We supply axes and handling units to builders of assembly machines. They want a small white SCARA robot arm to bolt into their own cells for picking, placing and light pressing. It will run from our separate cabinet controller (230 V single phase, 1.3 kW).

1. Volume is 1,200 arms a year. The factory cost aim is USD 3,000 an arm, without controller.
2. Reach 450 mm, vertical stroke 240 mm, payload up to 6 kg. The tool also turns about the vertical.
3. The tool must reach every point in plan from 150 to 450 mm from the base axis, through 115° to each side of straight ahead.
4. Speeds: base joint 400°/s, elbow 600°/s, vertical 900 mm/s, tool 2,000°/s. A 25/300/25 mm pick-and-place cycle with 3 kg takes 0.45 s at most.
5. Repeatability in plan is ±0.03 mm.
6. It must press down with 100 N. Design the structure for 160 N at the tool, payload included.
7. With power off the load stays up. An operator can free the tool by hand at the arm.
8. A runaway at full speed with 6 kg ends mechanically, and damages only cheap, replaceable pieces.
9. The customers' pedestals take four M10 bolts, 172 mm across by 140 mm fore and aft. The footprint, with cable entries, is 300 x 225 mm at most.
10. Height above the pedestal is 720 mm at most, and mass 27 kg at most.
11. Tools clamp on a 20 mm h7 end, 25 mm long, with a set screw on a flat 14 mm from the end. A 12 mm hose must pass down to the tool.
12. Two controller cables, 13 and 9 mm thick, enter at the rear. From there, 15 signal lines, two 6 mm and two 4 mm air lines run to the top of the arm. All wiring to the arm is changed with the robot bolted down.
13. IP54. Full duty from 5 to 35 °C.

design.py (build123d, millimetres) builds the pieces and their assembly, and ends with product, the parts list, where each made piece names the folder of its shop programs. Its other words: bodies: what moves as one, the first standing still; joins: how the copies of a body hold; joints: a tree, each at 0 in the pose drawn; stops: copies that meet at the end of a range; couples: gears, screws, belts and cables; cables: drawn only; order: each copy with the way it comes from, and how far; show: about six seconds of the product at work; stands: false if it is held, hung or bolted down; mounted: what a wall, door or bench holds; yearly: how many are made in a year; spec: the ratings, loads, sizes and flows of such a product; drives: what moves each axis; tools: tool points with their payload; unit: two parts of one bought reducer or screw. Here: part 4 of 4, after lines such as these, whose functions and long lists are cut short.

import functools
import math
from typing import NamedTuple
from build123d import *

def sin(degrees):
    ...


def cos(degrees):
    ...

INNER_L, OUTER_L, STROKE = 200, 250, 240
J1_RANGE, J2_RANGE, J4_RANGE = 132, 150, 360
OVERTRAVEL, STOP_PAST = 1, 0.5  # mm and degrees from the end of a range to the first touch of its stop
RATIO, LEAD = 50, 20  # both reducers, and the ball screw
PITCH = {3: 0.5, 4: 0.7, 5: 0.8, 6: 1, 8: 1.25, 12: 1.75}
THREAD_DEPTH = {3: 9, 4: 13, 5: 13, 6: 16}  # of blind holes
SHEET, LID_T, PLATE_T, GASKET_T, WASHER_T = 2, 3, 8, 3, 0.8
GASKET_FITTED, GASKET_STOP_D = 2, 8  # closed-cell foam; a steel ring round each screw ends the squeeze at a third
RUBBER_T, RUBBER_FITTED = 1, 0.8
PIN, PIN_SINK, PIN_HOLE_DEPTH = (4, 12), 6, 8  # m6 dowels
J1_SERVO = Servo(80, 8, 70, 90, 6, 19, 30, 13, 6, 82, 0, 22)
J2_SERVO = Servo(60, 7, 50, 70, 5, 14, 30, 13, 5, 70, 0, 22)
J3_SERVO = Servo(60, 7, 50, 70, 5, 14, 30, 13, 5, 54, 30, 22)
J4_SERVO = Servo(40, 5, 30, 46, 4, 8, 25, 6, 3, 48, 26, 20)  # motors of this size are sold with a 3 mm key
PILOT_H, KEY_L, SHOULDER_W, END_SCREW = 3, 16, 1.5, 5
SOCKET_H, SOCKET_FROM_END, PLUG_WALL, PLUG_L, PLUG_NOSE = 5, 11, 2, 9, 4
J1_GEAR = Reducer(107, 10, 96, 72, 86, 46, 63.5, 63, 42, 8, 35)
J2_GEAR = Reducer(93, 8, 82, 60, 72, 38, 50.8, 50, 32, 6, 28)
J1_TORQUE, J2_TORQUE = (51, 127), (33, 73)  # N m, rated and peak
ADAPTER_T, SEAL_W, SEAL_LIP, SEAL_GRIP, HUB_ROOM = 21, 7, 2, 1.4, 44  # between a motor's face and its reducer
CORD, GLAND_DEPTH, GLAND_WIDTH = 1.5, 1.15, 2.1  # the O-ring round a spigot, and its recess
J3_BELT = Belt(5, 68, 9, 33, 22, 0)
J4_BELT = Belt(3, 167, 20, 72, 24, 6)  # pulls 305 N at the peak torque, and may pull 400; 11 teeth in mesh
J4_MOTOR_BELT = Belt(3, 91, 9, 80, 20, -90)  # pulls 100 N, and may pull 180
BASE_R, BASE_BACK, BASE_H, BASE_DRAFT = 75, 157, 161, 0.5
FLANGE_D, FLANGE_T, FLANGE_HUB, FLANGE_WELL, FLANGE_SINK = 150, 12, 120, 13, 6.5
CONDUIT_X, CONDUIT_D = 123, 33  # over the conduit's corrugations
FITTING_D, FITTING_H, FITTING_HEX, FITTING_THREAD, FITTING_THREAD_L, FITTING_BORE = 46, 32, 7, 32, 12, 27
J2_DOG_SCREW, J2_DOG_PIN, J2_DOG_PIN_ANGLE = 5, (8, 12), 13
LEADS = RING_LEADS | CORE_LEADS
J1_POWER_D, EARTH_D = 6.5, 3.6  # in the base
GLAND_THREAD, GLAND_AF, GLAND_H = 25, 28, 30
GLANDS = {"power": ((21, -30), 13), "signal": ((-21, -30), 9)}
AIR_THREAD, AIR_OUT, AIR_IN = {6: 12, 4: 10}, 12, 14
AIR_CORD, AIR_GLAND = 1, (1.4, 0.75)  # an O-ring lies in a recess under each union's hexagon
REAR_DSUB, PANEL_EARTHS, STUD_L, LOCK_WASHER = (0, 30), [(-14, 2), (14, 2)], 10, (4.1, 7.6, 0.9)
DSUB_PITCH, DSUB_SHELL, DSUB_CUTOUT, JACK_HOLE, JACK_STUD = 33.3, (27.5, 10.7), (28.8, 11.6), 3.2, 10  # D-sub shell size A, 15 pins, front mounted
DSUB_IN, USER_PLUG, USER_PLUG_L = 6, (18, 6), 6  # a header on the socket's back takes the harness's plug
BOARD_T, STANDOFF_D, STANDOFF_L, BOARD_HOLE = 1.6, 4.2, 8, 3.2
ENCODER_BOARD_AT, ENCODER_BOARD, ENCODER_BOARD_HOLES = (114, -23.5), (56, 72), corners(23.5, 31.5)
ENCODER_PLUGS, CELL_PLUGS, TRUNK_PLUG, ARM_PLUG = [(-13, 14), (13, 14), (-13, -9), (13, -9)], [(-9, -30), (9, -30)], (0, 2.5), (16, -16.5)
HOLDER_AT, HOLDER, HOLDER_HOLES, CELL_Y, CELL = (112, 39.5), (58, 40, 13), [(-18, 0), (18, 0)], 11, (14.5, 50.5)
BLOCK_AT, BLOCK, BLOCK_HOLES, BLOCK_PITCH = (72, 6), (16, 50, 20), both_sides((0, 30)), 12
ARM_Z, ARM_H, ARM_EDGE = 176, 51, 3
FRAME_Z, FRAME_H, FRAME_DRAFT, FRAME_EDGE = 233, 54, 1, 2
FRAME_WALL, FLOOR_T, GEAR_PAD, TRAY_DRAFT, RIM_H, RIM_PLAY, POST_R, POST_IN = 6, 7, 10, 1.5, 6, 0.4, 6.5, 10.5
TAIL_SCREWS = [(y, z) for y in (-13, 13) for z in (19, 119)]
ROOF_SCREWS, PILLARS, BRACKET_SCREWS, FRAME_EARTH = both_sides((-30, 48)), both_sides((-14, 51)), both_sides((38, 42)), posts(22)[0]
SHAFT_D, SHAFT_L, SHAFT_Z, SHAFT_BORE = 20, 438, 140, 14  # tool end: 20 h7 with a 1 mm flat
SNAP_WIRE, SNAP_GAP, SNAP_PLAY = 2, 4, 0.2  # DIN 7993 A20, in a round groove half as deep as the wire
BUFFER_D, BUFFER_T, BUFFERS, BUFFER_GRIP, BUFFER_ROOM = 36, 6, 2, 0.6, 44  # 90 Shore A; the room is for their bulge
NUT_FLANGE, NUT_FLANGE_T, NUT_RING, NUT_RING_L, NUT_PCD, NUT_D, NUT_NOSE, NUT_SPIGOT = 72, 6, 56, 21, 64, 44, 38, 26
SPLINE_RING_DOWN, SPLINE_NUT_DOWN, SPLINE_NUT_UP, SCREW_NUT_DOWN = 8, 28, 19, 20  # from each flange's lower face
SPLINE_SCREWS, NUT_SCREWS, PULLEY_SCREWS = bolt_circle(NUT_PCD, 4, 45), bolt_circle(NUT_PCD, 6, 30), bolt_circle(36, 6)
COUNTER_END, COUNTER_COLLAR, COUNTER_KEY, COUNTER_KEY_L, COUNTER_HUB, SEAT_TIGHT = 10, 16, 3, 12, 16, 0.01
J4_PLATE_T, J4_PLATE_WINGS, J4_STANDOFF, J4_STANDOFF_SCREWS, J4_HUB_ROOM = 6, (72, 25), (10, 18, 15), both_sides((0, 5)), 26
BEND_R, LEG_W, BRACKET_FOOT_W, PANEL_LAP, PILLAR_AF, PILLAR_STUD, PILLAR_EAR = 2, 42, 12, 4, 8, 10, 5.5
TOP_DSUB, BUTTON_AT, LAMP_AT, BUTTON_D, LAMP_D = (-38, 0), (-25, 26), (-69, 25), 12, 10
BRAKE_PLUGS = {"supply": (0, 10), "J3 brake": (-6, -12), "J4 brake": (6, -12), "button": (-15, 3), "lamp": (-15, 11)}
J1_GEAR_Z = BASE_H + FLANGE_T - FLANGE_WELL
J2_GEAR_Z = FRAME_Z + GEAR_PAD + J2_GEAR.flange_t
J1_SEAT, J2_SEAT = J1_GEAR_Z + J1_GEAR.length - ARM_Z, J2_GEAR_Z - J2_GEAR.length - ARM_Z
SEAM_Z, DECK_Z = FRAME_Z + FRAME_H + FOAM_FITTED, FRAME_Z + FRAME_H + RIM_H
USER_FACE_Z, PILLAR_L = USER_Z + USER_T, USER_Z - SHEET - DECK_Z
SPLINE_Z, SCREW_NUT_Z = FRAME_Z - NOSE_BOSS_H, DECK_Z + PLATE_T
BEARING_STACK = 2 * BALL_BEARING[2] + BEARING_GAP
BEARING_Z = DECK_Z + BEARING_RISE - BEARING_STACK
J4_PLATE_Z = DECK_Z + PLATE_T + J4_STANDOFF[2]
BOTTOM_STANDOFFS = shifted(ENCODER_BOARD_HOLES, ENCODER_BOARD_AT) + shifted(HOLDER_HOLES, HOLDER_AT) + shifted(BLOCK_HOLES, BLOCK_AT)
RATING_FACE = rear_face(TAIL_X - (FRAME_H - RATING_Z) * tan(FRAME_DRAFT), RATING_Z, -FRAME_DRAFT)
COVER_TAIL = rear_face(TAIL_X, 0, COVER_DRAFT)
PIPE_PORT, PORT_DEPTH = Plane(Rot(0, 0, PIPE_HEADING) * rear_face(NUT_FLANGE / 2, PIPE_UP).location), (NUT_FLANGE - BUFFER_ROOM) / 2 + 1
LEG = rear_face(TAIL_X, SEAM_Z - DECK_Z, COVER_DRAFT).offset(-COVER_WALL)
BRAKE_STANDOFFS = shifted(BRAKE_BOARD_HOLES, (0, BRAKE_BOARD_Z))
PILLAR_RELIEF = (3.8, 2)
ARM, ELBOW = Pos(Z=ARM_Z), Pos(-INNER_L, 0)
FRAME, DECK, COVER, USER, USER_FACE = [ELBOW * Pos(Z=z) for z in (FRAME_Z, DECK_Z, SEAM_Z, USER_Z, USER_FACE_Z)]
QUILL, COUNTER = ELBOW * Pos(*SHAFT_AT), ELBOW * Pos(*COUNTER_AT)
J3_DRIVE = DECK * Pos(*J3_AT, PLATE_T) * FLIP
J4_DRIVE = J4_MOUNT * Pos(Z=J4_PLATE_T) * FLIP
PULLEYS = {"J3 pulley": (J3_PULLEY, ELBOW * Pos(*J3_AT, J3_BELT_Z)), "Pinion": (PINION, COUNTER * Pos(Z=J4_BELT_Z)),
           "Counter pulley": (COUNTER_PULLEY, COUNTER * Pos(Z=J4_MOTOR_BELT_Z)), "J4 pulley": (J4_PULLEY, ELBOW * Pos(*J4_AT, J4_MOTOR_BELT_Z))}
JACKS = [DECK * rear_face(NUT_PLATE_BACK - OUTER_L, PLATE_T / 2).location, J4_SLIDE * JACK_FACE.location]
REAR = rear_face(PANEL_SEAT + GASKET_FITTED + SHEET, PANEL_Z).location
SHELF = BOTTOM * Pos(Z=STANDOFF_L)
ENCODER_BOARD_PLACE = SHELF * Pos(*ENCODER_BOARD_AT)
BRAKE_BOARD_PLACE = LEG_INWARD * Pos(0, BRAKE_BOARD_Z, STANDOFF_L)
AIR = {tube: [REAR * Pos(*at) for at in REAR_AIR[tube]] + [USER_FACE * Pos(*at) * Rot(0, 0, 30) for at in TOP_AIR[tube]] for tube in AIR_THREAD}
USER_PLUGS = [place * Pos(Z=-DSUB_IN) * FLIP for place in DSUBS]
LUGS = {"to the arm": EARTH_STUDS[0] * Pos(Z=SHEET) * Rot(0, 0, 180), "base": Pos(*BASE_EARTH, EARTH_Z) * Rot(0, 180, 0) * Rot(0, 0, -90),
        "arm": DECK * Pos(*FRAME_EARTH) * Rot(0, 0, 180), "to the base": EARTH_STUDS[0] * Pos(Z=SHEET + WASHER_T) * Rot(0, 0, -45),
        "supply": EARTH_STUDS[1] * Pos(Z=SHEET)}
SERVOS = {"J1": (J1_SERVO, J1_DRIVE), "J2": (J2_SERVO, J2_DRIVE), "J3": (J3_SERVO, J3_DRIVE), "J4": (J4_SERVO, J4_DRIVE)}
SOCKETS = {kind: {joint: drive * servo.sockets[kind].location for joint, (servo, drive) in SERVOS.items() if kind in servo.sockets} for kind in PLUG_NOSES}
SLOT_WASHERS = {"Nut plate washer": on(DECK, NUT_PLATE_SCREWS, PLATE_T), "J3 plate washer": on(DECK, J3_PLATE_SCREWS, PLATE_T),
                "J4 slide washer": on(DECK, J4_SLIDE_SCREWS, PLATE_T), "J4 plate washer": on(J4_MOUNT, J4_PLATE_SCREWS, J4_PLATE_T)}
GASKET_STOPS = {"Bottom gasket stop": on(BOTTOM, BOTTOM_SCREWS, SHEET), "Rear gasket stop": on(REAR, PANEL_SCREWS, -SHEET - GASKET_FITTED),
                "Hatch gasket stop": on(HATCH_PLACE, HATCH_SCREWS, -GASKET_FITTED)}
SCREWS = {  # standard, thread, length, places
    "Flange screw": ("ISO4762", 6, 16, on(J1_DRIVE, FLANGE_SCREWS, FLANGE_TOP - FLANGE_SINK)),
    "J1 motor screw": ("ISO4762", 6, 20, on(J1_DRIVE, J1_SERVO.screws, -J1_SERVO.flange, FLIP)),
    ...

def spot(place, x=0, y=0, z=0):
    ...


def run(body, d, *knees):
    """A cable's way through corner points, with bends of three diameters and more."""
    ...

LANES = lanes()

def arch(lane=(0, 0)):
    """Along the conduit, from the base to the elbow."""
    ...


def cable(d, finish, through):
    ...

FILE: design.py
def through_conduit(name, finish, in_base, base_z, arm_z, in_arm):
    """From the base up the conduit into the outer arm, whose corner points are given from J1."""
    (u, v), d = LANES[name], LEADS[name]
    in_base = run("base", d, *in_base, (CONDUIT_X - u, v, base_z), (CONDUIT_X - u, v, BASE_H - FITTING_THREAD_L))
    in_arm = run("outer arm", d, (u - INNER_L, v, USER_FACE_Z - FITTING_THREAD_L), (u - INNER_L, v, arm_z), *in_arm)
    return cable(d, finish, in_base + arch(LANES[name]) + in_arm)


def into(name, lead):
    """The last two points of a lead that goes straight into a motor's plug."""
    joint, kind = name.split()
    return [spot(SOCKETS[kind][joint], z=PLUG_L + reach) for reach in (lead, 0)]


def up_from(place, at, z, to):
    start = spot(place, *at, z)
    return [start, (start.X, start.Y, to)]


def elbow(x, y, z):
    return x - INNER_L, y, z


def block_plug(k, to):
    return up_from(SHELF * Pos(*BLOCK_AT), (0, (k - 1.5) * BLOCK_PITCH), BLOCK[2] + PLUG_L, to)


def board_plug(at, to):
    return up_from(ENCODER_BOARD_PLACE, at, BOARD_PLUG_H, to)


def brake_plug(name, lead):
    return [spot(BRAKE_BOARD_PLACE, *BRAKE_PLUGS[name], BOARD_PLUG_H + reach) for reach in (0, lead)]


def into_lug(name, lead=15):
    return [spot(LUGS[name], 17 + reach, 0, 2.2) for reach in (lead, 0)]


def air_line(tube, k, arm_z):
    name, rear, top = f"air {tube} {('left', 'right')[k]}", spot(AIR[tube][k], z=2 - AIR_IN), spot(AIR[tube][k + 2], z=2 - AIR_IN)
    return through_conduit(name, "blue plastic", [rear, (92, rear.Y, rear.Z), (92, LANES[name][1], rear.Z)], rear.Z, arm_z, [(top.X, top.Y, arm_z), top])


def from_gland(name, finish, to_x, *knees):
    at, d = GLANDS[name]
    mouth = spot(REAR * Pos(*at), z=GLAND_H - 2)
    return cable(d, finish, run("base", d, mouth, (to_x, mouth.Y, mouth.Z), *knees))


def within(body, d, finish, *knees):
    return cable(d, finish, run(body, d, *knees))


POWER, SIGNAL, EARTH, BOARD_PLUG_H = "orange plastic", "green plastic", "yellow plastic", BOARD_T + 5
REAR_USER, TOP_USER = [spot(place, z=USER_PLUG_L) for place in USER_PLUGS]
BUTTON_TABS, LAMP_TABS = [spot(USER_FACE, *at, -16) for at in (BUTTON_AT, LAMP_AT)]
BLOCK_ENTRY = spot(SHELF, BLOCK_AT[0] + BLOCK[0] / 2, BLOCK_AT[1] + 4, BLOCK[2] - 7)


# Lists for the product

def every(name, count=None):
    return [f"{name}-{k + 1}" for k in range(count or len(SCREWS[name][3] if name in SCREWS else (SLOT_WASHERS | GASKET_STOPS).get(name, [1])))]


def all_of(*names):
    """Every copy of each piece; a name that ends in -number is that one copy."""
    return [copy for name in names for copy in ([name] if name.rpartition("-")[2].isdigit() else every(name))]


def made(folder, material, finish, **more):
    return {"folder": folder, "material": material, "finish": finish, **more}


def bought(name, material, finish, grams, *threads, **more):
    return {"bought": name, "material": material, "finish": finish, "grams": grams, **({"threads": list(threads)} if threads else {}), **more}


def thread(male, d, z0, z1, at=(0, 0), pitch=None):
    return {"male": male, "d": d, "pitch": pitch or PITCH[d], "from": [*at, z0], "to": [*at, z1]}


def key_piece(key, length):
    return bought(f"parallel key DIN6885 B {key} x {key} x {length}, steel C45", "steel C45", "bright steel", round(key ** 2 * length * 0.00785, 1))


def servo_pieces(joint, servo, rating, stator, rotor, encoder, brake=0):
    name = f"AC servo motor {rating}, 220 V, {servo.side} mm flange, shaft shouldered to order, with multi-turn absolute encoder"
    end = [thread(False, END_SCREW, servo.shaft_l, servo.shaft_l - THREAD_DEPTH[END_SCREW])] if servo.end_tapped else []
    pieces = {f"{joint} stator": bought(name, "aluminium and laminated steel", "black paint", stator),
              f"{joint} rotor": bought(name, "steel and magnets", "bright steel", rotor, *end),
              f"{joint} encoder": bought(name, "aluminium", "dark grey paint", encoder), f"{joint} key": key_piece(servo.key, KEY_L)}
    if brake:
        pieces |= {f"{joint} brake": bought(name, "steel", "zinc steel", brake), f"{joint} brake disc": bought(name, "friction lining", "brown", round(brake / 22))}
    return pieces


def reducer_pieces(joint, gear, servo, size, torque, grams):
    name = f"strain wave reducer, high-torque cup unit {size} with crossed roller bearing, {RATIO} to 1, {torque[0]} N m"
    output = [thread(False, gear.output_screw, gear.length, gear.length - 1.75 * gear.output_screw - 2, at) for at in gear.output_screws]
    return {f"{joint} circular spline": bought(name, "ductile iron", "grey steel", grams[0]),
        f"{joint} flexspline": bought(name, "alloy steel", "bright steel", grams[1]),
            f"{joint} wave generator": bought(name, "bearing steel", "bright steel", grams[2]),
            f"{joint} crossed roller outer ring": bought(name, "bearing steel", "blackened steel", grams[3]),
            f"{joint} crossed roller inner ring": bought(name, "bearing steel", "bright steel", grams[4], *output),
            f"{joint} output seal": bought(name, "rubber NBR", "black rubber", 6),
            f"{joint} shaft seal": bought(f"rotary shaft seal {servo.journal:g} x {gear.seal_d} x {SEAL_W}, type A, nbr", "rubber NBR", "black rubber", 6),
            f"{joint} O-ring": {"bought": f"ORING {gear.spigot}x{CORD}", "material": "rubber NBR"},
            f"{joint} retainer": made(f"{joint.lower()}_retainer", "steel C45", "blackened steel"),
            f"{joint} pressure ring": made(f"{joint.lower()}_pressure_ring", "steel C45", "blackened steel")}


def hobbed(belt, teeth, bore, grams, *threads):
    return bought(f"timing pulley {belt.pitch}GT, {teeth} teeth, {belt.width} mm belt, bore {bore}, hobbed, hard anodised, bored to order", "aluminium 6061",
        "dark grey anodised", grams, *threads)


def pulley_piece(name, grams):
    pulley = PULLEYS[name][0]
    tapped_holes = [{"male": False, "d": pulley.set_screw, "pitch": PITCH[pulley.set_screw], "from": [x * tip, y * tip, pulley.hub_z],
        "to": [x * pulley.hub / 2, y * pulley.hub / 2, pulley.hub_z]} for (x, y), tip in zip(((1, 0), (0, 1)), pulley.set_screws)]
    return {name: hobbed(pulley.belt, pulley.teeth, pulley.bore, grams, *tapped_holes)}


def belt_piece(belt, grams):
    return bought(f"timing belt {belt.pitch}GT, glass cord, {belt.width} wide, endless, {belt.teeth * belt.pitch} long, {belt.teeth} teeth", "rubber",
        "black rubber", grams, flexible=True)


def with_nut(name, nut_name, what, material, finish, grams, d, pitch, length, nut_h):
    return {name: bought(what, material, finish, grams[0], thread(True, d, 0, -length, pitch=pitch)),
            nut_name: bought(f"lock nut M{d} x {pitch}", material, "nickel" if "brass" in material else finish, grams[1], thread(False, d, 0, nut_h, pitch=pitch))}


def put(way, *names, travel=40):
    return {"put": all_of(*names), "from": [round(v, 4) for v in way], "travel": travel}


def first(*names):
    return {"put": all_of(*names)}


def group(name, way, travel, *steps):
    return [{"group": name, "steps": list(steps)}, {"put": ["@" + name], "from": list(way), "travel": travel}]


def toward(place, sign=1):
    return (spot(place, z=sign) - place.position)


def one_by_one(name):
    return [put(toward(place), copy) for copy, place in zip(every(name), SCREWS[name][3])]


def dowel_piece(d, length):
    return bought(f"hardened dowel pin {d} m6 x {length}, steel, ISO 8734", "hardened steel", "bright steel", round(d ** 2 * length * 0.00617, 1))


def collar_steps(way, n):
    """The collar is pushed past its place, and drawn back over the snap ring."""
    return [put(way, f"Stop collar-{n}", travel=60), put(way, f"Snap ring-{n}"), one_by_one("Collar screw")[n - 1]]


def jack_steps(n):
    way = toward(JACKS[n - 1])
    return group(f"tensioner {n}", way, 30, first(f"Tension screw-{n}"), put(-way, f"Tension nut-{n}"))


def looped(name, belt, reach):
    """A belt's wide end goes over the flange of its small pulley, and the belt is then drawn in between the flanges."""
    return {"put": all_of(name), "path": [[round(reach * cos(belt.heading), 2), round(reach * sin(belt.heading), 2), 0], [0, 0, -40]]}


def plug_steps(*joints):
    return [{"put": [plug], "path": [list(toward(SOCKETS[kind][joint]) * 2 * PLUG_NOSE), [0, -70 if joint == "J4" else 70, 0]]}
        for (kind, joint), plug in PLUG_OF.items() if joint in joints]


def motor(joint):
    return [f"{joint} {part}" for part in ("stator", "rotor", "encoder", *["brake", "brake disc"] * bool(SERVOS[joint][0].brake))]


def reducer(joint):
    return [f"{joint} {part}" for part in ("circular spline", "flexspline", "crossed roller outer ring", "crossed roller inner ring", "output seal")]

def drive_steps(joint, carrier, out):
    """Motor, seal, wave generator and reducer on their flange; out is the way the output looks."""
    back = tuple(-v for v in out)
    return [first(carrier), put(back, f"{joint} shaft seal"), put(back, *motor(joint)), put(back, f"{joint} motor screw", travel=130), put(out, f"{joint} key"),
        put(out, f"{joint} wave generator"),
            put(out, f"{joint} retainer"), put(out, f"{joint} retainer screw"), put(out, f"{joint} O-ring"), put(out, *reducer(joint))]


def panel_steps(outward, k):
    """Air unions and the user socket of the rear panel (0) or the user panel (1)."""
    inward, pair = tuple(-v for v in outward), (2 * k + 1, 2 * k + 2)
    return [*[put(outward, *[f"Air {part} {tube}-{n}" for tube in AIR_THREAD for n in pair]) for part in ("O-ring", "union")],
        put(inward, *[f"Air nut {tube}-{n}" for tube in AIR_THREAD for n in pair], travel=20),
        put(outward, f"Socket gasket-{k + 1}"), put(outward, f"User socket-{k + 1}"), put(outward, *[f"Jack screw-{n}" for n in pair]),
        put(inward, *[f"Jack nut-{n}" for n in pair], travel=20), put(inward, f"User plug-{k + 1}", travel=20)]


def hinge(name, carrier, moves, at, z, limit=None):
    return {"name": name, "type": "hinge", "on": carrier, "moves": moves, "at": [at.position.X, at.position.Y, z], "axis": [0, 0, 1],
        **({"range": [-limit, limit]} if limit else {})}


ABOVE, BELOW, BEHIND, AHEAD = (0, 0, 1), (0, 0, -1), (1, 0, 0), (-1, 0, 0)
SCREW_SPLINE = f"ball screw spline {SHAFT_D} x {LEAD}, hollow, {SHAFT_L} long, ends machined to order, with rotary screw nut and spline nut, wipers and sealed bearings"
CAST, WROUGHT, WHITE = "aluminium A356", "aluminium 6061-T6", "#eeeff1 paint"
J3_NEWTONS = 2 * math.pi / LEAD * 1000 * J3_BELT.large / J3_BELT.small * 0.85  # for each N m of the motor
J4_RATIO = J4_BELT.large / J4_BELT.small * J4_MOTOR_BELT.large / J4_MOTOR_BELT.small
PLUG_OF = {(kind, joint): f"{name}-{k + 1}" for kind, name in zip(SOCKETS, ("Motor plug", "Encoder plug", "Brake plug")) for k, joint in enumerate(SOCKETS[kind])}
SCREW_FINISH = {"ISO4762": "blackened steel", "ISO4026": "blackened steel", "Collar screw": "blackened steel", "J1 stop screw": "zinc steel"}

product = {
    "name": "SCARA robot, 450 mm reach, 6 kg",
    "yearly": 1200,
    "pieces": {
        "Base": made("base", CAST, WHITE),
        "J1 flange": made("j1_flange", WROUGHT, "black anodised"),
        "Rear panel": made("rear_panel", "steel DC01", WHITE),
        "Rear gasket": made("rear_gasket", "foam", "black foam"),
        "Hatch": made("hatch", WROUGHT, WHITE),
        "Hatch gasket": made("hatch_gasket", "foam", "black foam"),
        "Bottom plate": made("bottom_plate", "steel DC01", "zinc steel"),
        "Bottom gasket": made("bottom_gasket", "foam", "black foam"),
        "Encoder board": made("encoder_board", "FR4", "green"),
        "Inner arm": made("inner_arm", CAST, WHITE),
        "Shoulder cap": made("shoulder_cap", "aluminium 5052-H32", WHITE),
        "Under cover": made("under_cover", "aluminium 5052-H32", WHITE),
        "Cap seal": made("cap_seal", "foam", "grey foam"),
        "Stop dog": made("stop_dog", "TPU", "light grey plastic"),  # 70 Shore D
        "J2 stop": made("j2_stop", "steel C45", "zinc steel"),
        "J2 adapter": made("j2_adapter", WROUGHT, "aluminium"),
        "Outer arm frame": made("frame", CAST, WHITE, threads=[thread(False, 5, FRAME_H + RIM_H, FRAME_H + RIM_H - THREAD_DEPTH[5], at) for at in PILLARS]),
        "Rating plate": made("rating_plate", "aluminium 5052-H32", "aluminium"),
        "Cover": made("cover", "PC-ABS V0", "#eeeff1 plastic"),
        "Seam seal": made("seam_seal", "foam", "grey foam"),
        "Window seal": made("window_seal", "foam", "grey foam"),
        "Shaft tube": made("shaft_tube", "aluminium 6063-T6", "aluminium"),
        "Tube seal": made("tube_seal", "rubber NBR", "black rubber"),
        "Conduit bracket": made("bracket", "stainless steel 304", "stainless steel"),
        "Pillar": made("pillar", "free-cutting steel 11SMnPb30", "zinc steel", threads=[thread(True, 5, -PILLAR_RELIEF[1], -PILLAR_STUD)]),
        "Brake board": made("brake_board", "FR4", "green"),
        "Stop collar": made("collar", "steel C45", "blackened steel"),
        "Buffer": made("buffer", "rubber NBR", "black rubber"),
        "Nut housing": made("nut_housing", WROUGHT, "black"),
        "Nut cap": made("nut_cap", WROUGHT, "aluminium"),
        "Cap buffer": made("cap_buffer", "rubber NBR", "black rubber"),
        "Nut plate": made("nut_plate", WROUGHT, "aluminium"),
        "J3 motor plate": made("j3_plate", WROUGHT, "aluminium"),
        "J4 slide": made("j4_slide", WROUGHT, "aluminium"),
        "J4 motor plate": made("j4_plate", WROUGHT, "aluminium"),
        "J4 standoff": made("j4_standoff", WROUGHT, "aluminium"),
        "Bearing cartridge": made("cartridge", WROUGHT, "aluminium"),
        "Bearing spacer": made("spacer", WROUGHT, "aluminium"),
        "Countershaft": made("countershaft", "steel C45", "bright steel"),
        "Counter washer": made("counter_washer", "steel C45", "blackened steel"),
        "J2 stop pin": made("j2_stop_pin", "structural steel S355", "zinc steel"),  # normalised bar, which bends without cracking
        "J2 stop seal": made("j2_stop_seal", "foam", "grey foam"),
        "Drain pipe": made("drain_pipe", "stainless steel 304", "stainless steel"),
        "User panel": made("user_panel", "aluminium 5052-H32", "aluminium"),
        **servo_pieces("J1", J1_SERVO, "750 W, 2.39 N m, 6000 rpm", 1600, 480, 170),
        **servo_pieces("J2", J2_SERVO, "400 W, 1.27 N m, 6000 rpm", 800, 240, 110),
        **servo_pieces("J3", J3_SERVO, "200 W, 0.64 N m, 6000 rpm, 24 V spring-applied brake 1.5 N m", 590, 190, 110, 330),
        **servo_pieces("J4", J4_SERVO, "100 W, 0.32 N m, 6000 rpm, 24 V spring-applied brake 0.32 N m", 300, 85, 55, 170),
        **reducer_pieces("J1", J1_GEAR, J1_SERVO, 25, J1_TORQUE, (440, 60, 180, 430, 400)),
        **reducer_pieces("J2", J2_GEAR, J2_SERVO, 20, J2_TORQUE, (280, 35, 110, 300, 260)),
        "Shaft": bought(SCREW_SPLINE, "hardened steel", "chrome", 540),
        "Spline nut": bought(SCREW_SPLINE, "bearing steel", "bright steel", 380,
            *[thread(False, 4, SPLINE_NUT_UP, SPLINE_NUT_UP - THREAD_DEPTH[4], at) for at in PULLEY_SCREWS]),
        "Spline nut bearing": bought(SCREW_SPLINE, "bearing steel", "grey steel", 210),
        "Screw nut": bought(SCREW_SPLINE, "bearing steel", "bright steel", 270,
            *[thread(False, 4, -SCREW_NUT_DOWN, THREAD_DEPTH[4] - SCREW_NUT_DOWN, at) for at in PULLEY_SCREWS]),
        "Screw nut bearing": bought(SCREW_SPLINE, "bearing steel", "grey steel", 210),
        **pulley_piece("J3 pulley", 32), **pulley_piece("Pinion", 19), **pulley_piece("Counter pulley", 122), **pulley_piece("J4 pulley", 11),
        "Spline pulley": hobbed(J4_BELT, J4_BELT.large, NUT_SPIGOT, 160), "Screw pulley": hobbed(J3_BELT, J3_BELT.large, NUT_SPIGOT, 40),
        "J3 belt": belt_piece(J3_BELT, 12), "J4 belt": belt_piece(J4_BELT, 25), "J4 motor belt": belt_piece(J4_MOTOR_BELT, 6),
        "Counter bearing outer ring": {"bought": "BEARING 6201"}, "Counter bearing inner ring": {"bought": "BEARING 6201"},
        "Counter key": key_piece(COUNTER_KEY, COUNTER_KEY_L),
        "Nut plate pin": dowel_piece(*PIN), "Flange pin": dowel_piece(*PIN), "J2 dog pin": dowel_piece(*J2_DOG_PIN),
        "Snap ring": bought(f"round wire snap ring DIN 7993 A{SHAFT_D}, on a shaft {SHAFT_D}, wire {SNAP_WIRE}", "spring steel", "blackened steel", 1.44),
        "Shelf standoff": {"bought": f"STANDOFF M3x{STANDOFF_L}"}, "Earth stud": {"bought": f"STUD M4x{STUD_L}"},
        # hardened, to clinch in stainless sheet
        "Board standoff": {"bought": f"STANDOFF M3x{STANDOFF_L}", "material": "stainless steel 420"},
        "Clinch nut": {"bought": "CLINCH M4", "material": "stainless steel 420"},
        "Flange O-ring": {"bought": f"ORING {FLANGE_HUB}x{CORD}", "material": "rubber NBR"},
        **{f"Air O-ring {tube}": {"bought": f"ORING {d}x{AIR_CORD}", "material": "rubber NBR"} for tube, d in AIR_THREAD.items()},
        "Tension nut": {"bought": "ISO4032 M4"}, "Earth nut": {"bought": "ISO4032 M4"}, "Jack nut": {"bought": "ISO4032 M3"},
        "Earth washer": bought("spring lock washer M4, DIN 127 B, 4.1 x 7.6 x 0.9", "zinc steel", "zinc steel", 0.2),
        **{name: bought(f"shim ring 4 x {GASKET_STOP_D} x {GASKET_FITTED}, steel, zinc plated", "steel", "zinc steel", 0.6) for name in GASKET_STOPS},
        "Motor plug": bought("keyed 4-pole motor plug with latch, 250 V, 20 A, IP65", "PBT", "orange plastic", 5),
        "Encoder plug": bought("keyed 6-pole encoder plug with latch and screen contact, 50 V, 1 A, IP65", "PBT", "black plastic", 4),
        "Brake plug": bought("keyed 2-pole brake plug with latch, 50 V, 2 A, IP65", "PBT", "black plastic", 3),
        "User plug": bought("keyed 15-pole wire plug with latch, 50 V, 3 A", "PBT", "cream plastic", 2),
        "Motor plug block": bought("block of four keyed 4-pole motor plugs, 250 V, 25 A, with screen clamp", "PA6", "cream plastic", 44),
        "Cell holder": bought("battery holder for 2 x AA, with two plug leads", "PP", "black plastic", 12),
        "Backup cell": bought("lithium primary cell ER14505, 3.6 V, 2.6 Ah", "steel", "purple plastic", 18),
        "User socket": bought("D-sub socket, 15 pins, IP67, in a sealing frame, 3 A, with a plug header on its back", "steel and PBT", "nickel", 11),
        "Socket gasket": bought(f"flat gasket for a sealed D-sub of shell size A, {RUBBER_T} thick", "rubber NBR", "black rubber", 0.6),
        "Jack screw": bought(f"D-sub jack screw M3 x {JACK_STUD}", "brass", "nickel", 0.9, thread(True, 3, 0, -JACK_STUD)),
        "Earth terminal": bought("earth lug for M4, crimped, 1.5 to 2.5 mm2", "copper", "tin", 1),
        "Harness insert": bought(f"slit multi-hole strain relief insert for an M{FITTING_THREAD} conduit fitting, pierced to order for {len(LEADS)} leads", "rubber NBR",
            "black rubber", 3),
        **{name: bought(f"nylon cable gland M{GLAND_THREAD} x 1.5, {GLAND_AF} across flats, with sealing ring, for a {d} mm cable, IP68", "PA6", "light grey plastic", 17,
            thread(True, GLAND_THREAD, 0, -9, pitch=1.5)) for name, (_, d) in zip(("Cable gland", "Signal gland"), GLANDS.values())},
        "Gland nut": bought(f"lock nut M{GLAND_THREAD} x 1.5", "PA6", "light grey plastic", 2.8, thread(False, GLAND_THREAD, 0, 6, pitch=1.5)),
        **with_nut("Conduit fitting", "Conduit nut", f"conduit fitting M{FITTING_THREAD} x 1.5 with sealing ring, swivel and strain relief, IP66", "PA6",
            "black plastic", (36, 4.5), FITTING_THREAD, 1.5, FITTING_THREAD_L, 6),
        **with_nut("Air union 6", "Air nut 6", "push-in bulkhead union, 6 mm tube, 10 bar", "brass", "nickel", (16, 1.4), AIR_THREAD[6], 1, AIR_IN - 2, 3),
        **with_nut("Air union 4", "Air nut 4", "push-in bulkhead union, 4 mm tube, 10 bar", "brass", "nickel", (13, 1.2), AIR_THREAD[4], 1, AIR_IN - 2, 3),
        **with_nut("Brake release button", "Button nut", "momentary push button for a 12 mm hole, with sealing ring, IP67, 1 NO, 24 V 2 A", "brass", "nickel", (7, 1.4),
            BUTTON_D, 0.75, 12, 3),
        **with_nut("Indicator lamp", "Lamp nut", "panel indicator lamp 10 mm, LED, 24 V DC, in a tall metal bezel with sealing ring, IP67", "brass and PC", "nickel",
            (6, 1.1), LAMP_D, 0.75, 12, 2),
        **{name: {"bought": "ISO7089 M4"} for name in SLOT_WASHERS},
        **{name: {"bought": f"{standard} M{d}x{length}", "finish": SCREW_FINISH.get(name, SCREW_FINISH.get(standard, "stainless steel"))}
            for name, (standard, d, length, _) in SCREWS.items()},
    },
    "bodies": {
        "base": ["Base-1"],
        "J1 rotor": all_of("J1 rotor", "J1 key", "J1 wave generator", "J1 retainer", "J1 retainer screw"),
        "inner arm": all_of("Inner arm", "J1 flexspline", "J1 crossed roller inner ring", "J1 pressure ring", "J1 output screw", "Shoulder cap", "Cap seal", "Cap screw",
            "Under cover", "Under cover screw", "Stop dog", "Dog screw", "J2 stop pin", "J2 stop seal", "J2 stop screw", "J2 flexspline", "J2 crossed roller inner ring",
            "J2 pressure ring", "J2 output screw"),
        "outer arm": all_of("Outer arm frame", "J2 stop", "J2 dog screw", "J2 adapter", "J2 stator", "J2 encoder", "J2 motor screw", "J2 shaft seal", "J2 O-ring",
            "J2 circular spline", "J2 crossed roller outer ring", "J2 output seal", "J2 reducer screw", *every("J2 dog pin", 2), "Rating plate", "Rating plate screw",
            "Cover", "Seam seal", "Window seal", "Shaft tube", *every("Tube seal", 2), "Tube screw", "Drain pipe", "Turret screw", "Roof screw", "Tail screw",
            "Conduit bracket", "Bracket screw", *every("Pillar", 2), "Pillar screw", *every("Board standoff", 3), *every("Clinch nut", 6), "Brake board",
            "Brake board screw", "User panel", "Brake release button", "Button nut", "Indicator lamp", "Lamp nut",
            "Spline nut bearing", "Nut housing", "Housing screw", "Screw nut bearing", "Nut cap", "Cap buffer", "Nut flange screw", "Nut plate",
            *every("Nut plate pin", 2), "Nut plate screw", *SLOT_WASHERS, "Tension screw", *every("Tension nut", 2),
            "J3 motor plate", "J3 plate screw", "J3 stator", "J3 brake", "J3 encoder", "J3 motor screw", "J3 belt",
            "J4 slide", "J4 slide screw", "Bearing cartridge", "Cartridge screw", "Bearing spacer", *every("Counter bearing outer ring", 2), "J4 belt",
            *every("J4 standoff", 2), "J4 motor plate", "J4 plate screw", "J4 stator", "J4 brake", "J4 encoder", "J4 motor screw", "J4 motor belt",
            *[plug for (_, joint), plug in PLUG_OF.items() if joint != "J1"], "Conduit fitting-2", "Harness insert-2", "Conduit nut",
            *[f"Air {part} {tube}-{n}" for part in ("union", "O-ring", "nut") for tube in AIR_THREAD for n in (3, 4)], "User socket-2", "Socket gasket-2", "User plug-2",
            "Jack screw-3", "Jack screw-4", "Jack nut-3", "Jack nut-4", "Earth terminal-3", "Earth washer-2", "Earth screw-2"),
        "J2 rotor": all_of("J2 rotor", "J2 key", "J2 wave generator", "J2 retainer", "J2 retainer screw"),
        "spline nut": all_of("Spline nut", "Spline pulley", "Spline pulley screw"),
        "shaft": all_of("Shaft", *every("Stop collar", 2), "Collar screw", *every("Snap ring", 2), *every("Buffer", BUFFERS)),
        "screw nut": all_of("Screw nut", "Screw pulley", "Screw pulley screw"),
        "J3 rotor": all_of("J3 rotor", "J3 brake disc", "J3 key", "J3 pulley", "J3 pulley set screw"),
        "countershaft": all_of("Countershaft", *every("Counter bearing inner ring", 2), "Pinion", "Counter pulley", *every("Counter key", 2),
            *every("Counter washer", 2), "Counter screw"),
        "J4 rotor": all_of("J4 rotor", "J4 brake disc", "J4 key", "J4 pulley", "J4 pulley set screw"),
    },
    "joins": [
        ["J1 shaft seal-1", "J1 flange-1", "press"], ["J2 shaft seal-1", "J2 adapter-1", "press"],
        *[[copy, "Countershaft-1", "press"] for copy in every("Counter bearing inner ring", 2)],
        *[[copy, "Outer arm frame-1", "press"] for copy in every("Nut plate pin", 2) + every("J2 dog pin", 2)],
        *[[copy, "Base-1", "press"] for copy in every("Flange pin", 2)], ["J2 stop seal-1", "J2 stop pin-1", "press"],
        *[[copy, "Bottom plate-1", "press"] for copy in every("Shelf standoff", len(BOTTOM_STANDOFFS))],
        *[[copy, "Conduit bracket-1", "press"] for copy in every("Board standoff", len(BRAKE_STANDOFFS)) + every("Clinch nut", len(TAIL_SCREWS + ROOF_SCREWS))],
        *[[plug, f"{joint} {kind.replace('power', 'stator')}-1", "press"] for (kind, joint), plug in PLUG_OF.items()],  # pushed in and latched
        *[[f"User plug-{n}", f"User socket-{n}", "press"] for n in (1, 2)],
        *[[copy, "Rear panel-1", "press"] for copy in every("Earth stud", 2)],
        *[[copy, "Shaft-1", "clamp"] for copy in every("Stop collar", 2)],
        *[[copy, "Shaft-1", "snap"] for copy in every("Snap ring", 2)],
        *[[copy, "Shaft-1", "press"] for copy in every("Buffer", BUFFERS)],
        ["Cap buffer-1", "Nut cap-1", "glue"], ["Drain pipe-1", "Nut cap-1", "glue"], ["User panel-1", "Conduit bracket-1", "glue"],  # each bond is also the seal
        *[[f"Harness insert-{n}", f"Conduit fitting-{n}", "press"] for n in (1, 2)],
        *[[copy, "Cell holder-1", "snap"] for copy in every("Backup cell", 2)],
    ],
    "joints": [
        hinge("J1", "base", "inner arm", Pos(), ARM_Z + J1_SEAT - 12, J1_RANGE),
        hinge("J2", "inner arm", "outer arm", ELBOW, ARM_Z + J2_SEAT + 12, J2_RANGE),
        hinge("J4", "outer arm", "spline nut", QUILL, SPLINE_Z, J4_RANGE),
        # the stroke, and the overtravel to the buffer at each end
        {"name": "J3", "type": "slide", "on": "spline nut", "moves": "shaft", "at": [-INNER_L - OUTER_L, 0, SPLINE_Z], "axis": [0, 0, 1],
            "range": [-STROKE - OVERTRAVEL, OVERTRAVEL]},
        hinge("J1 motor", "base", "J1 rotor", Pos(), J1_GEAR_Z - ADAPTER_T),
        hinge("J2 motor", "outer arm", "J2 rotor", ELBOW, J2_GEAR_Z + ADAPTER_T),
        hinge("screw nut", "outer arm", "screw nut", QUILL, SCREW_NUT_Z),
        hinge("J3 motor", "outer arm", "J3 rotor", J3_DRIVE, DECK_Z + PLATE_T),
        hinge("countershaft", "outer arm", "countershaft", COUNTER, BEARING_Z + BEARING_STACK / 2),
        hinge("J4 motor", "outer arm", "J4 rotor", J4_DRIVE, J4_PLATE_Z + J4_PLATE_T),
    ],
    "stops": [{"joint": "J3", "at": OVERTRAVEL, "between": ["Buffer-1", "Spline nut-1"]},
        {"joint": "J3", "at": -STROKE - OVERTRAVEL, "between": ["Stop collar-2", "Cap buffer-1"]}],
    "couples": [
        {"follows": "J1 motor", "drive": "J1", "ratio": -RATIO, "between": ["J1 wave generator-1", "J1 flexspline-1"], "unit": True},
        {"follows": "J2 motor", "drive": "J2", "ratio": RATIO, "between": ["J2 wave generator-1", "J2 flexspline-1"], "unit": True},
        # the screw nut also turns with J4, one to one, so that the shaft keeps its height
        {"follows": "screw nut", "drive": "J3", "ratio": -360 / LEAD, "between": ["Screw nut-1", "Shaft-1"], "unit": True},
        {"follows": "J3 motor", "drive": "screw nut", "between": ["J3 pulley-1", "Screw pulley-1"], "belt": "J3 belt-1"},
        {"follows": "countershaft", "drive": "J4", "between": ["Pinion-1", "Spline pulley-1"], "belt": "J4 belt-1"},
        {"follows": "J4 motor", "drive": "countershaft", "between": ["J4 pulley-1", "Counter pulley-1"], "belt": "J4 motor belt-1"},
    ],
    "drives": [  # J1 and J2 are rated by their reducers; the J3 motor also turns with J4, to keep the height
        {"joint": "J1", "by": ["J1 stator-1", "J1 rotor-1"], "rated": J1_TORQUE[0], "peak": J1_TORQUE[1], "speed": 460, "brake": False},
        {"joint": "J2", "by": ["J2 stator-1", "J2 rotor-1"], "rated": J2_TORQUE[0], "peak": J2_TORQUE[1], "speed": 690, "brake": False},
        {"joint": "J3", "by": ["J3 stator-1", "J3 rotor-1"], "rated": round(0.64 * J3_NEWTONS), "peak": round(1.9 * J3_NEWTONS), "speed": 1100, "brake": True,
            "with": "J4"},
        {"joint": "J4", "by": ["J4 stator-1", "J4 rotor-1"], "rated": round(0.32 * J4_RATIO * 0.92, 1), "peak": round(0.95 * J4_RATIO * 0.92, 1), "speed": 2360,
            "brake": True},  # the load, 0.5 N m at most on the spline nut, is held by 3.8
    ],
    "tools": [{"on": "Shaft-1", "at": [-INNER_L - OUTER_L, 0, SHAFT_Z], "payload_kg": 6}],
    # The controller (220 to 240 V, 1.3 kW) stands in its own cabinet; its two-channel stop circuit takes the torque off all drives and drops both brakes.
    # Its power cable (16 x 1 mm2 and the earth core, screened) and its signal cable (7 pairs, screened) have a gland each. Rails, and what hangs on them:
    #   three-phase, 220 V, from one servo drive each, by the plug block (25 A) and the motor plugs (20 A): J1 4.8 A (17 peak) on 4 x 1 mm2; J2 2.8 A (10),
    #     J3 1.5 A (5.8) and J4 1.3 A (4.7) on 4 x 0.5 mm2, thin-wall ETFE; each lead's screen ends on its motor and on the block's clamp
    #   5 V, 1 A, from the controller, by the encoder board: four absolute encoders, 0.1 A each, one RS-485 pair each to the drives' encoder inputs;
    #     the screens of these leads end on pin 7 of their plugs, and the board's screws earth them
    #   3.6 V from two lithium cells, each through 150 ohms and a diode on the encoder board: the encoders' turn counters, 0.1 mA
    #   24 V, 1 A, from the controller, by the encoder board and the brake board, 4 x 0.25 mm2: J3 brake 0.3 A and J4 brake 0.25 A (both from the controller's
    #     brake relay, or from the release button), lamp 15 mA (servo-on output)
    #   earth: 2.5 mm2 to a stud of its own on the rear panel; from a second stud 2.5 mm2 to the base and 1.5 mm2 to the outer arm's frame; hatch and
    #     bottom plate are bonded through their gasket stops, which lie on bare seats
    #   for the user: 15 lines between the two D-sub sockets, two 6 mm and two 4 mm air tubes
    # Conduit, fittings, hatch and leads are one harness, made on the bench. All its leads end on plugs or lugs behind the rear panel and under the cover,
    # so that it is changed with the robot bolted down.
    # With its glands loosened, the rear panel slides 90 mm back along the controller's cables: its tubes, earth leads and user lead lie in loops
    # The housings have no vents. At the standard cycle the outer arm loses about 75 W, and its frame (0.086 m2 at 22 W/m2K in the wind of its motion) and
    # cover (0.14 m2 at 4.5) shed 2.5 W/K: 30 K above the room. Standing, it loses 25 W at 1.5 W/K. The J3 and J4 motors reach the frame through aluminium,
    # at 0.7 and 1.4 K/W, and run 15 K above it. Above 40 C in the room the duty is cut: the controller slows the robot when an encoder reports 85 C.
    "cables": [
        cable(CONDUIT_D, "black plastic", arch()),
        from_gland("power", POWER, 133, (97, BLOCK_ENTRY.Y, BLOCK_ENTRY.Z), BLOCK_ENTRY),
        from_gland("signal", SIGNAL, ENCODER_BOARD_AT[0], board_plug(TRUNK_PLUG, 0)[0]),
        within("base", EARTH_D, EARTH, *into_lug("supply", 12)[::-1], (90, 50, 80), (90, 50, 45), (143, 26, 56)),  # out of the power cable's sheath, behind its gland
        within("base", EARTH_D, EARTH, *into_lug("to the base", 12)[::-1], (135, 20, 108), (50, 50, 125), (58, 26, 45), *into_lug("base", 14)),
        within("base", J1_POWER_D, POWER, *into("J1 power", BLOCK_AT[0] - J1_SERVO.side / 2 - SOCKET_H - PLUG_L)[::-1], block_plug(1, 0)[0]),
        within("base", LEADS["J2 encoder"], SIGNAL, *into("J1 encoder", 8)[::-1], *board_plug(ENCODER_PLUGS[0], 46)[::-1]),
        through_conduit("J2 power", POWER, block_plug(2, 66), 88, 386, [elbow(-66, 0, 386), *into("J2 power", 22)]),
        through_conduit("J3 power", POWER, block_plug(3, 58), 78, 376, [elbow(-52, 32, 376), *into("J3 power", 14)]),
        through_conduit("J4 power", POWER, block_plug(0, 72), 94, 386, [elbow(-4, -37, 372), *into("J4 power", 16)]),
        through_conduit("J2 encoder", SIGNAL, board_plug(ENCODER_PLUGS[1], 66), 90, 381, [elbow(-59, -2, 381), *into("J2 encoder", 15)]),
        through_conduit("J3 encoder", SIGNAL, board_plug(ENCODER_PLUGS[2], 60), 84, 383, [elbow(-20, 30, 383), elbow(-66, 24, 386), *into("J3 encoder", 8)]),
        through_conduit("J4 encoder", SIGNAL, board_plug(ENCODER_PLUGS[3], 70), 100, 402, into("J4 encoder", 14)),
        through_conduit("24 V", "grey plastic", board_plug(ARM_PLUG, 80), 112, spot(BRAKE_BOARD_PLACE, *BRAKE_PLUGS["supply"]).Z, brake_plug("supply", 0)[:1]),
        through_conduit("user", "grey plastic", [REAR_USER, (124, 0, REAR_USER.Z), (135, 45, 90), (140, 20, 60)], 75, 399, [(TOP_USER.X, 0, 399), TOP_USER]),
        through_conduit("earth", EARTH, [*into_lug("to the arm", 11)[::-1], (125, -50, 55), (105, -35, 55)], 118, 378, [elbow(14, 40, 378), elbow(-4, 54, 350), *into_lug("arm", 10)]),
        *[air_line(tube, k, arm_z) for tube, arm_z in ((6, 393), (4, 404)) for k in (0, 1)],
        within("outer arm", 3, "red plastic", *brake_plug("J3 brake", 12), elbow(0, 38, 372), elbow(-66, 38, 368), *into("J3 brake", 10)),
        within("outer arm", 3, "red plastic", *brake_plug("J4 brake", 12), elbow(0, -28, 380), *into("J4 brake", 12)),
        within("outer arm", 2, "red plastic", *brake_plug("button", 10), elbow(-6, 26, 405), (BUTTON_TABS.X, BUTTON_TABS.Y, 405), BUTTON_TABS),
        within("outer arm", 2, "red plastic", *brake_plug("lamp", 10), elbow(-10, 32, 399), (LAMP_TABS.X, LAMP_TABS.Y, 405), LAMP_TABS),
        *[within("base", 2, "red plastic", *up_from(SHELF * Pos(*HOLDER_AT), (HOLDER[0] / 2 - 2, y), HOLDER[2], 36), *board_plug(at, 36)[::-1])
            for y, at in zip((CELL_Y, -CELL_Y), CELL_PLUGS)],
    ],
    "order": [
        first("Base"),
        put(BELOW, "Earth terminal-2"), put(BELOW, "Earth washer-1"), put(BELOW, "Earth screw-1"),
        put(ABOVE, *every("Flange pin", 2)), put(ABOVE, "Flange O-ring"),
        *group("J1 drive", ABOVE, 160, *drive_steps("J1", "J1 flange", ABOVE), put(ABOVE, "J1 reducer screw", travel=60)),
        put(ABOVE, "Flange screw"), put(ABOVE, "J1 stop screw"),
        put(BEHIND, PLUG_OF["power", "J1"], PLUG_OF["encoder", "J1"], travel=130),
        *group("bottom", BELOW, 50, first("Bottom plate"), put(BELOW, *every("Shelf standoff", len(BOTTOM_STANDOFFS))),
            put(ABOVE, "Encoder board", "Cell holder", "Motor plug block"), put(ABOVE, "Shelf screw"),
            put(ABOVE, *every("Backup cell", 2)), put(ABOVE, "Bottom gasket", travel=50), put(ABOVE, "Bottom gasket stop")),
        put(BELOW, "Bottom screw"),
        *group("arms", ABOVE, 40,
            first("Outer arm frame"), put(BELOW, *every("J2 dog pin", 2)), put(BELOW, "J2 stop"), put(BELOW, "J2 dog screw"), put(BEHIND, "Rating plate"),
            put(toward(RATING_FACE.location), "Rating plate screw"), put(ABOVE, *every("Nut plate pin", 2)),
            *group("J2 drive", ABOVE, 90, *drive_steps("J2", "J2 adapter", BELOW)), put(ABOVE, "J2 reducer screw", travel=140),
            *group("inner arm", BELOW, 30, first("Inner arm"), put(BELOW, "Stop dog"), put(BELOW, "Dog screw")),
            put(BELOW, "J2 pressure ring"), put(BELOW, "J2 output screw", travel=60), put(BELOW, "Under cover"), put(BELOW, "Under cover screw"),
            put(ABOVE, "J2 stop pin", travel=60), put(BELOW, "J2 stop screw"), put(ABOVE, "J2 stop seal")),
        put(ABOVE, "J1 pressure ring"), put(ABOVE, "J1 output screw"), put(ABOVE, "Cap seal"), put(ABOVE, "Shoulder cap"), put(ABOVE, "Cap screw"),
        put(BELOW, "Spline nut", "Spline nut bearing"), put(BELOW, "Nut housing", travel=50), put(BELOW, "Housing screw", travel=60),
        put(ABOVE, "Spline pulley", travel=60), put(ABOVE, "Spline pulley screw", travel=70),
        # each belt is looped on its flanged pulley on the bench, and drops over its plain one with the slots slack
        *group("countershaft", ABOVE, 140,
            first("Bearing cartridge"),
            *group("spindle", ABOVE, 60, first("Countershaft"), put(BELOW, "Counter bearing outer ring-1", "Counter bearing inner ring-1"),
                put(ABOVE, "Bearing spacer", travel=60), put(ABOVE, "Counter bearing outer ring-2", "Counter bearing inner ring-2")),
            put(ABOVE, "J4 slide"), put(ABOVE, "Cartridge screw"), *jack_steps(2),
            put(BELOW, "Counter key-1"), put(BELOW, "Pinion"), put(BELOW, "Counter washer-1"), put(BELOW, "Counter screw-1"),
            put(ABOVE, "Counter key-2"), put(ABOVE, "Counter pulley"), put(ABOVE, "Counter washer-2"), put(ABOVE, "Counter screw-2"),
            looped("J4 belt", J4_BELT, J4_BELT.centres)),
        put(ABOVE, "J4 slide washer"), put(ABOVE, "J4 slide screw"),
        *group("quill", ABOVE, 200,  # the screw nut never leaves the shaft
            first("Nut plate"), put(ABOVE, "Shaft", "Screw nut", "Screw nut bearing", travel=200),
            *group("tube", ABOVE, 280, first("Nut cap"), put(ABOVE, "Cap buffer"), put(ABOVE, "Tube seal-1"), put(ABOVE, "Shaft tube"), put(BELOW, "Tube screw"),
                put(PIPE_PORT.z_dir, "Drain pipe")),
            put(ABOVE, "Nut flange screw", travel=150), *collar_steps(ABOVE, 2), put(BELOW, "Screw pulley", travel=160), put(BELOW, "Screw pulley screw"), *jack_steps(1),
            *group("J3 drive", BELOW, 280, first("J3 motor plate"), put(ABOVE, *motor("J3")), put(ABOVE, "J3 motor screw", travel=130), put(BELOW, "J3 key"),
                put(BELOW, "J3 pulley"), *one_by_one("J3 pulley set screw"), looped("J3 belt", J3_BELT, J3_BELT.centres))),
        put(ABOVE, "Nut plate washer"), put(ABOVE, "Nut plate screw"), put(ABOVE, "J3 plate washer"), put(ABOVE, "J3 plate screw"),
        *[put(BELOW, copy, travel=60) for copy in every("Buffer", BUFFERS)], *collar_steps(BELOW, 1), put(ABOVE, *every("J4 standoff", 2)),
        *group("J4 drive", ABOVE, 130, first("J4 motor plate"), put(ABOVE, *motor("J4")), put(ABOVE, "J4 motor screw", travel=110), put(BELOW, "J4 key"),
            put(BELOW, "J4 pulley"), *one_by_one("J4 pulley set screw"), looped("J4 motor belt", J4_MOTOR_BELT, J4_MOTOR_BELT.centres / 2)),
        put(ABOVE, "J4 plate washer", travel=110), put(ABOVE, "J4 plate screw", travel=130),
        *plug_steps("J2", "J3", "J4"),
        put(ABOVE, "Earth terminal-3"), put(ABOVE, "Earth washer-2"), put(ABOVE, "Earth screw-2"), put(ABOVE, *every("Pillar", 2)),
        *group("bracket", ABOVE, 150, first("Conduit bracket"), put(toward(LEG.location), *every("Board standoff", 3)),
            put(toward(LEG.location, -1), *every("Clinch nut", 4), travel=20), put(BELOW, "Clinch nut-5", "Clinch nut-6", travel=20),
            put(toward(LEG.location, -1), "Brake board"), put(toward(LEG.location, -1), "Brake board screw"), put(ABOVE, "User panel"),
            put(ABOVE, "Conduit fitting-2", "Brake release button", "Indicator lamp"), put(BELOW, "Conduit nut", "Button nut", "Lamp nut", travel=20),
            *panel_steps(ABOVE, 1)),
        put(ABOVE, "Bracket screw", travel=160), put(ABOVE, "Pillar screw"), put(ABOVE, "Harness insert-2"),
        put(ABOVE, "Tube seal-2", travel=170), put(ABOVE, "Seam seal", travel=300), put(ABOVE, "Window seal"),
        # the harness's free end, with its hatch, passes through the cover's window
        put(ABOVE, "Cover", travel=300), put(ABOVE, "Turret screw"), put(ABOVE, "Roof screw"), put(toward(COVER_TAIL.location), "Tail screw"),
        put(ABOVE, "Hatch gasket"), put(ABOVE, "Hatch gasket stop"),
        *group("hatch", ABOVE, 40, first("Hatch"), put(ABOVE, "Conduit fitting-1"), put(ABOVE, "Harness insert-1")),
        put(ABOVE, "Hatch front screw", "Hatch rear screw"),

        *group("rear", BEHIND, 30, first("Rear panel"), put(BEHIND, *every("Earth stud", 2)), put(BEHIND, "Cable gland", "Signal gland"),
            put(AHEAD, *every("Gland nut", 2)), *panel_steps(BEHIND, 0), put(AHEAD, "Earth terminal-1", "Earth terminal-5"), put(AHEAD, "Earth terminal-4"),
            put(AHEAD, "Earth washer-3", "Earth washer-4"), put(AHEAD, *every("Earth nut", 2)), put(AHEAD, "Rear gasket"), put(AHEAD, "Rear gasket stop")),
        put(BEHIND, "Panel screw"),
    ],
    "show": [
        {"move": {"J1": 40, "J2": 65}, "seconds": 1.0}, {"move": {"J3": -130}, "seconds": 0.6}, {"move": {"J3": -20}, "seconds": 0.5},
        {"move": {"J1": -35, "J2": -90, "J4": 180}, "seconds": 1.5}, {"move": {"J3": -130}, "seconds": 0.6}, {"move": {"J4": 270}, "seconds": 0.4},
        {"move": {"J3": 0}, "seconds": 0.5},
        {"move": {"J1": 0, "J2": 0, "J4": 0}, "seconds": 1.1},
    ],
    "stands": False,
    "mounted": ["Base-1"],
    "spec": {"grams": 24000, "volts": 230, "watts": 1300, "ip": 54,  # a wiper and a drain keep splash in the open turret from the nuts, and a gutter drains the user panel
             "loads": [{"on": "Shaft-1", "newtons": 160, "way": [0, 0, -1], "at": [-INNER_L - OUTER_L, 0, SHAFT_Z]}]},  # the payload, and 100 N of pressing
}
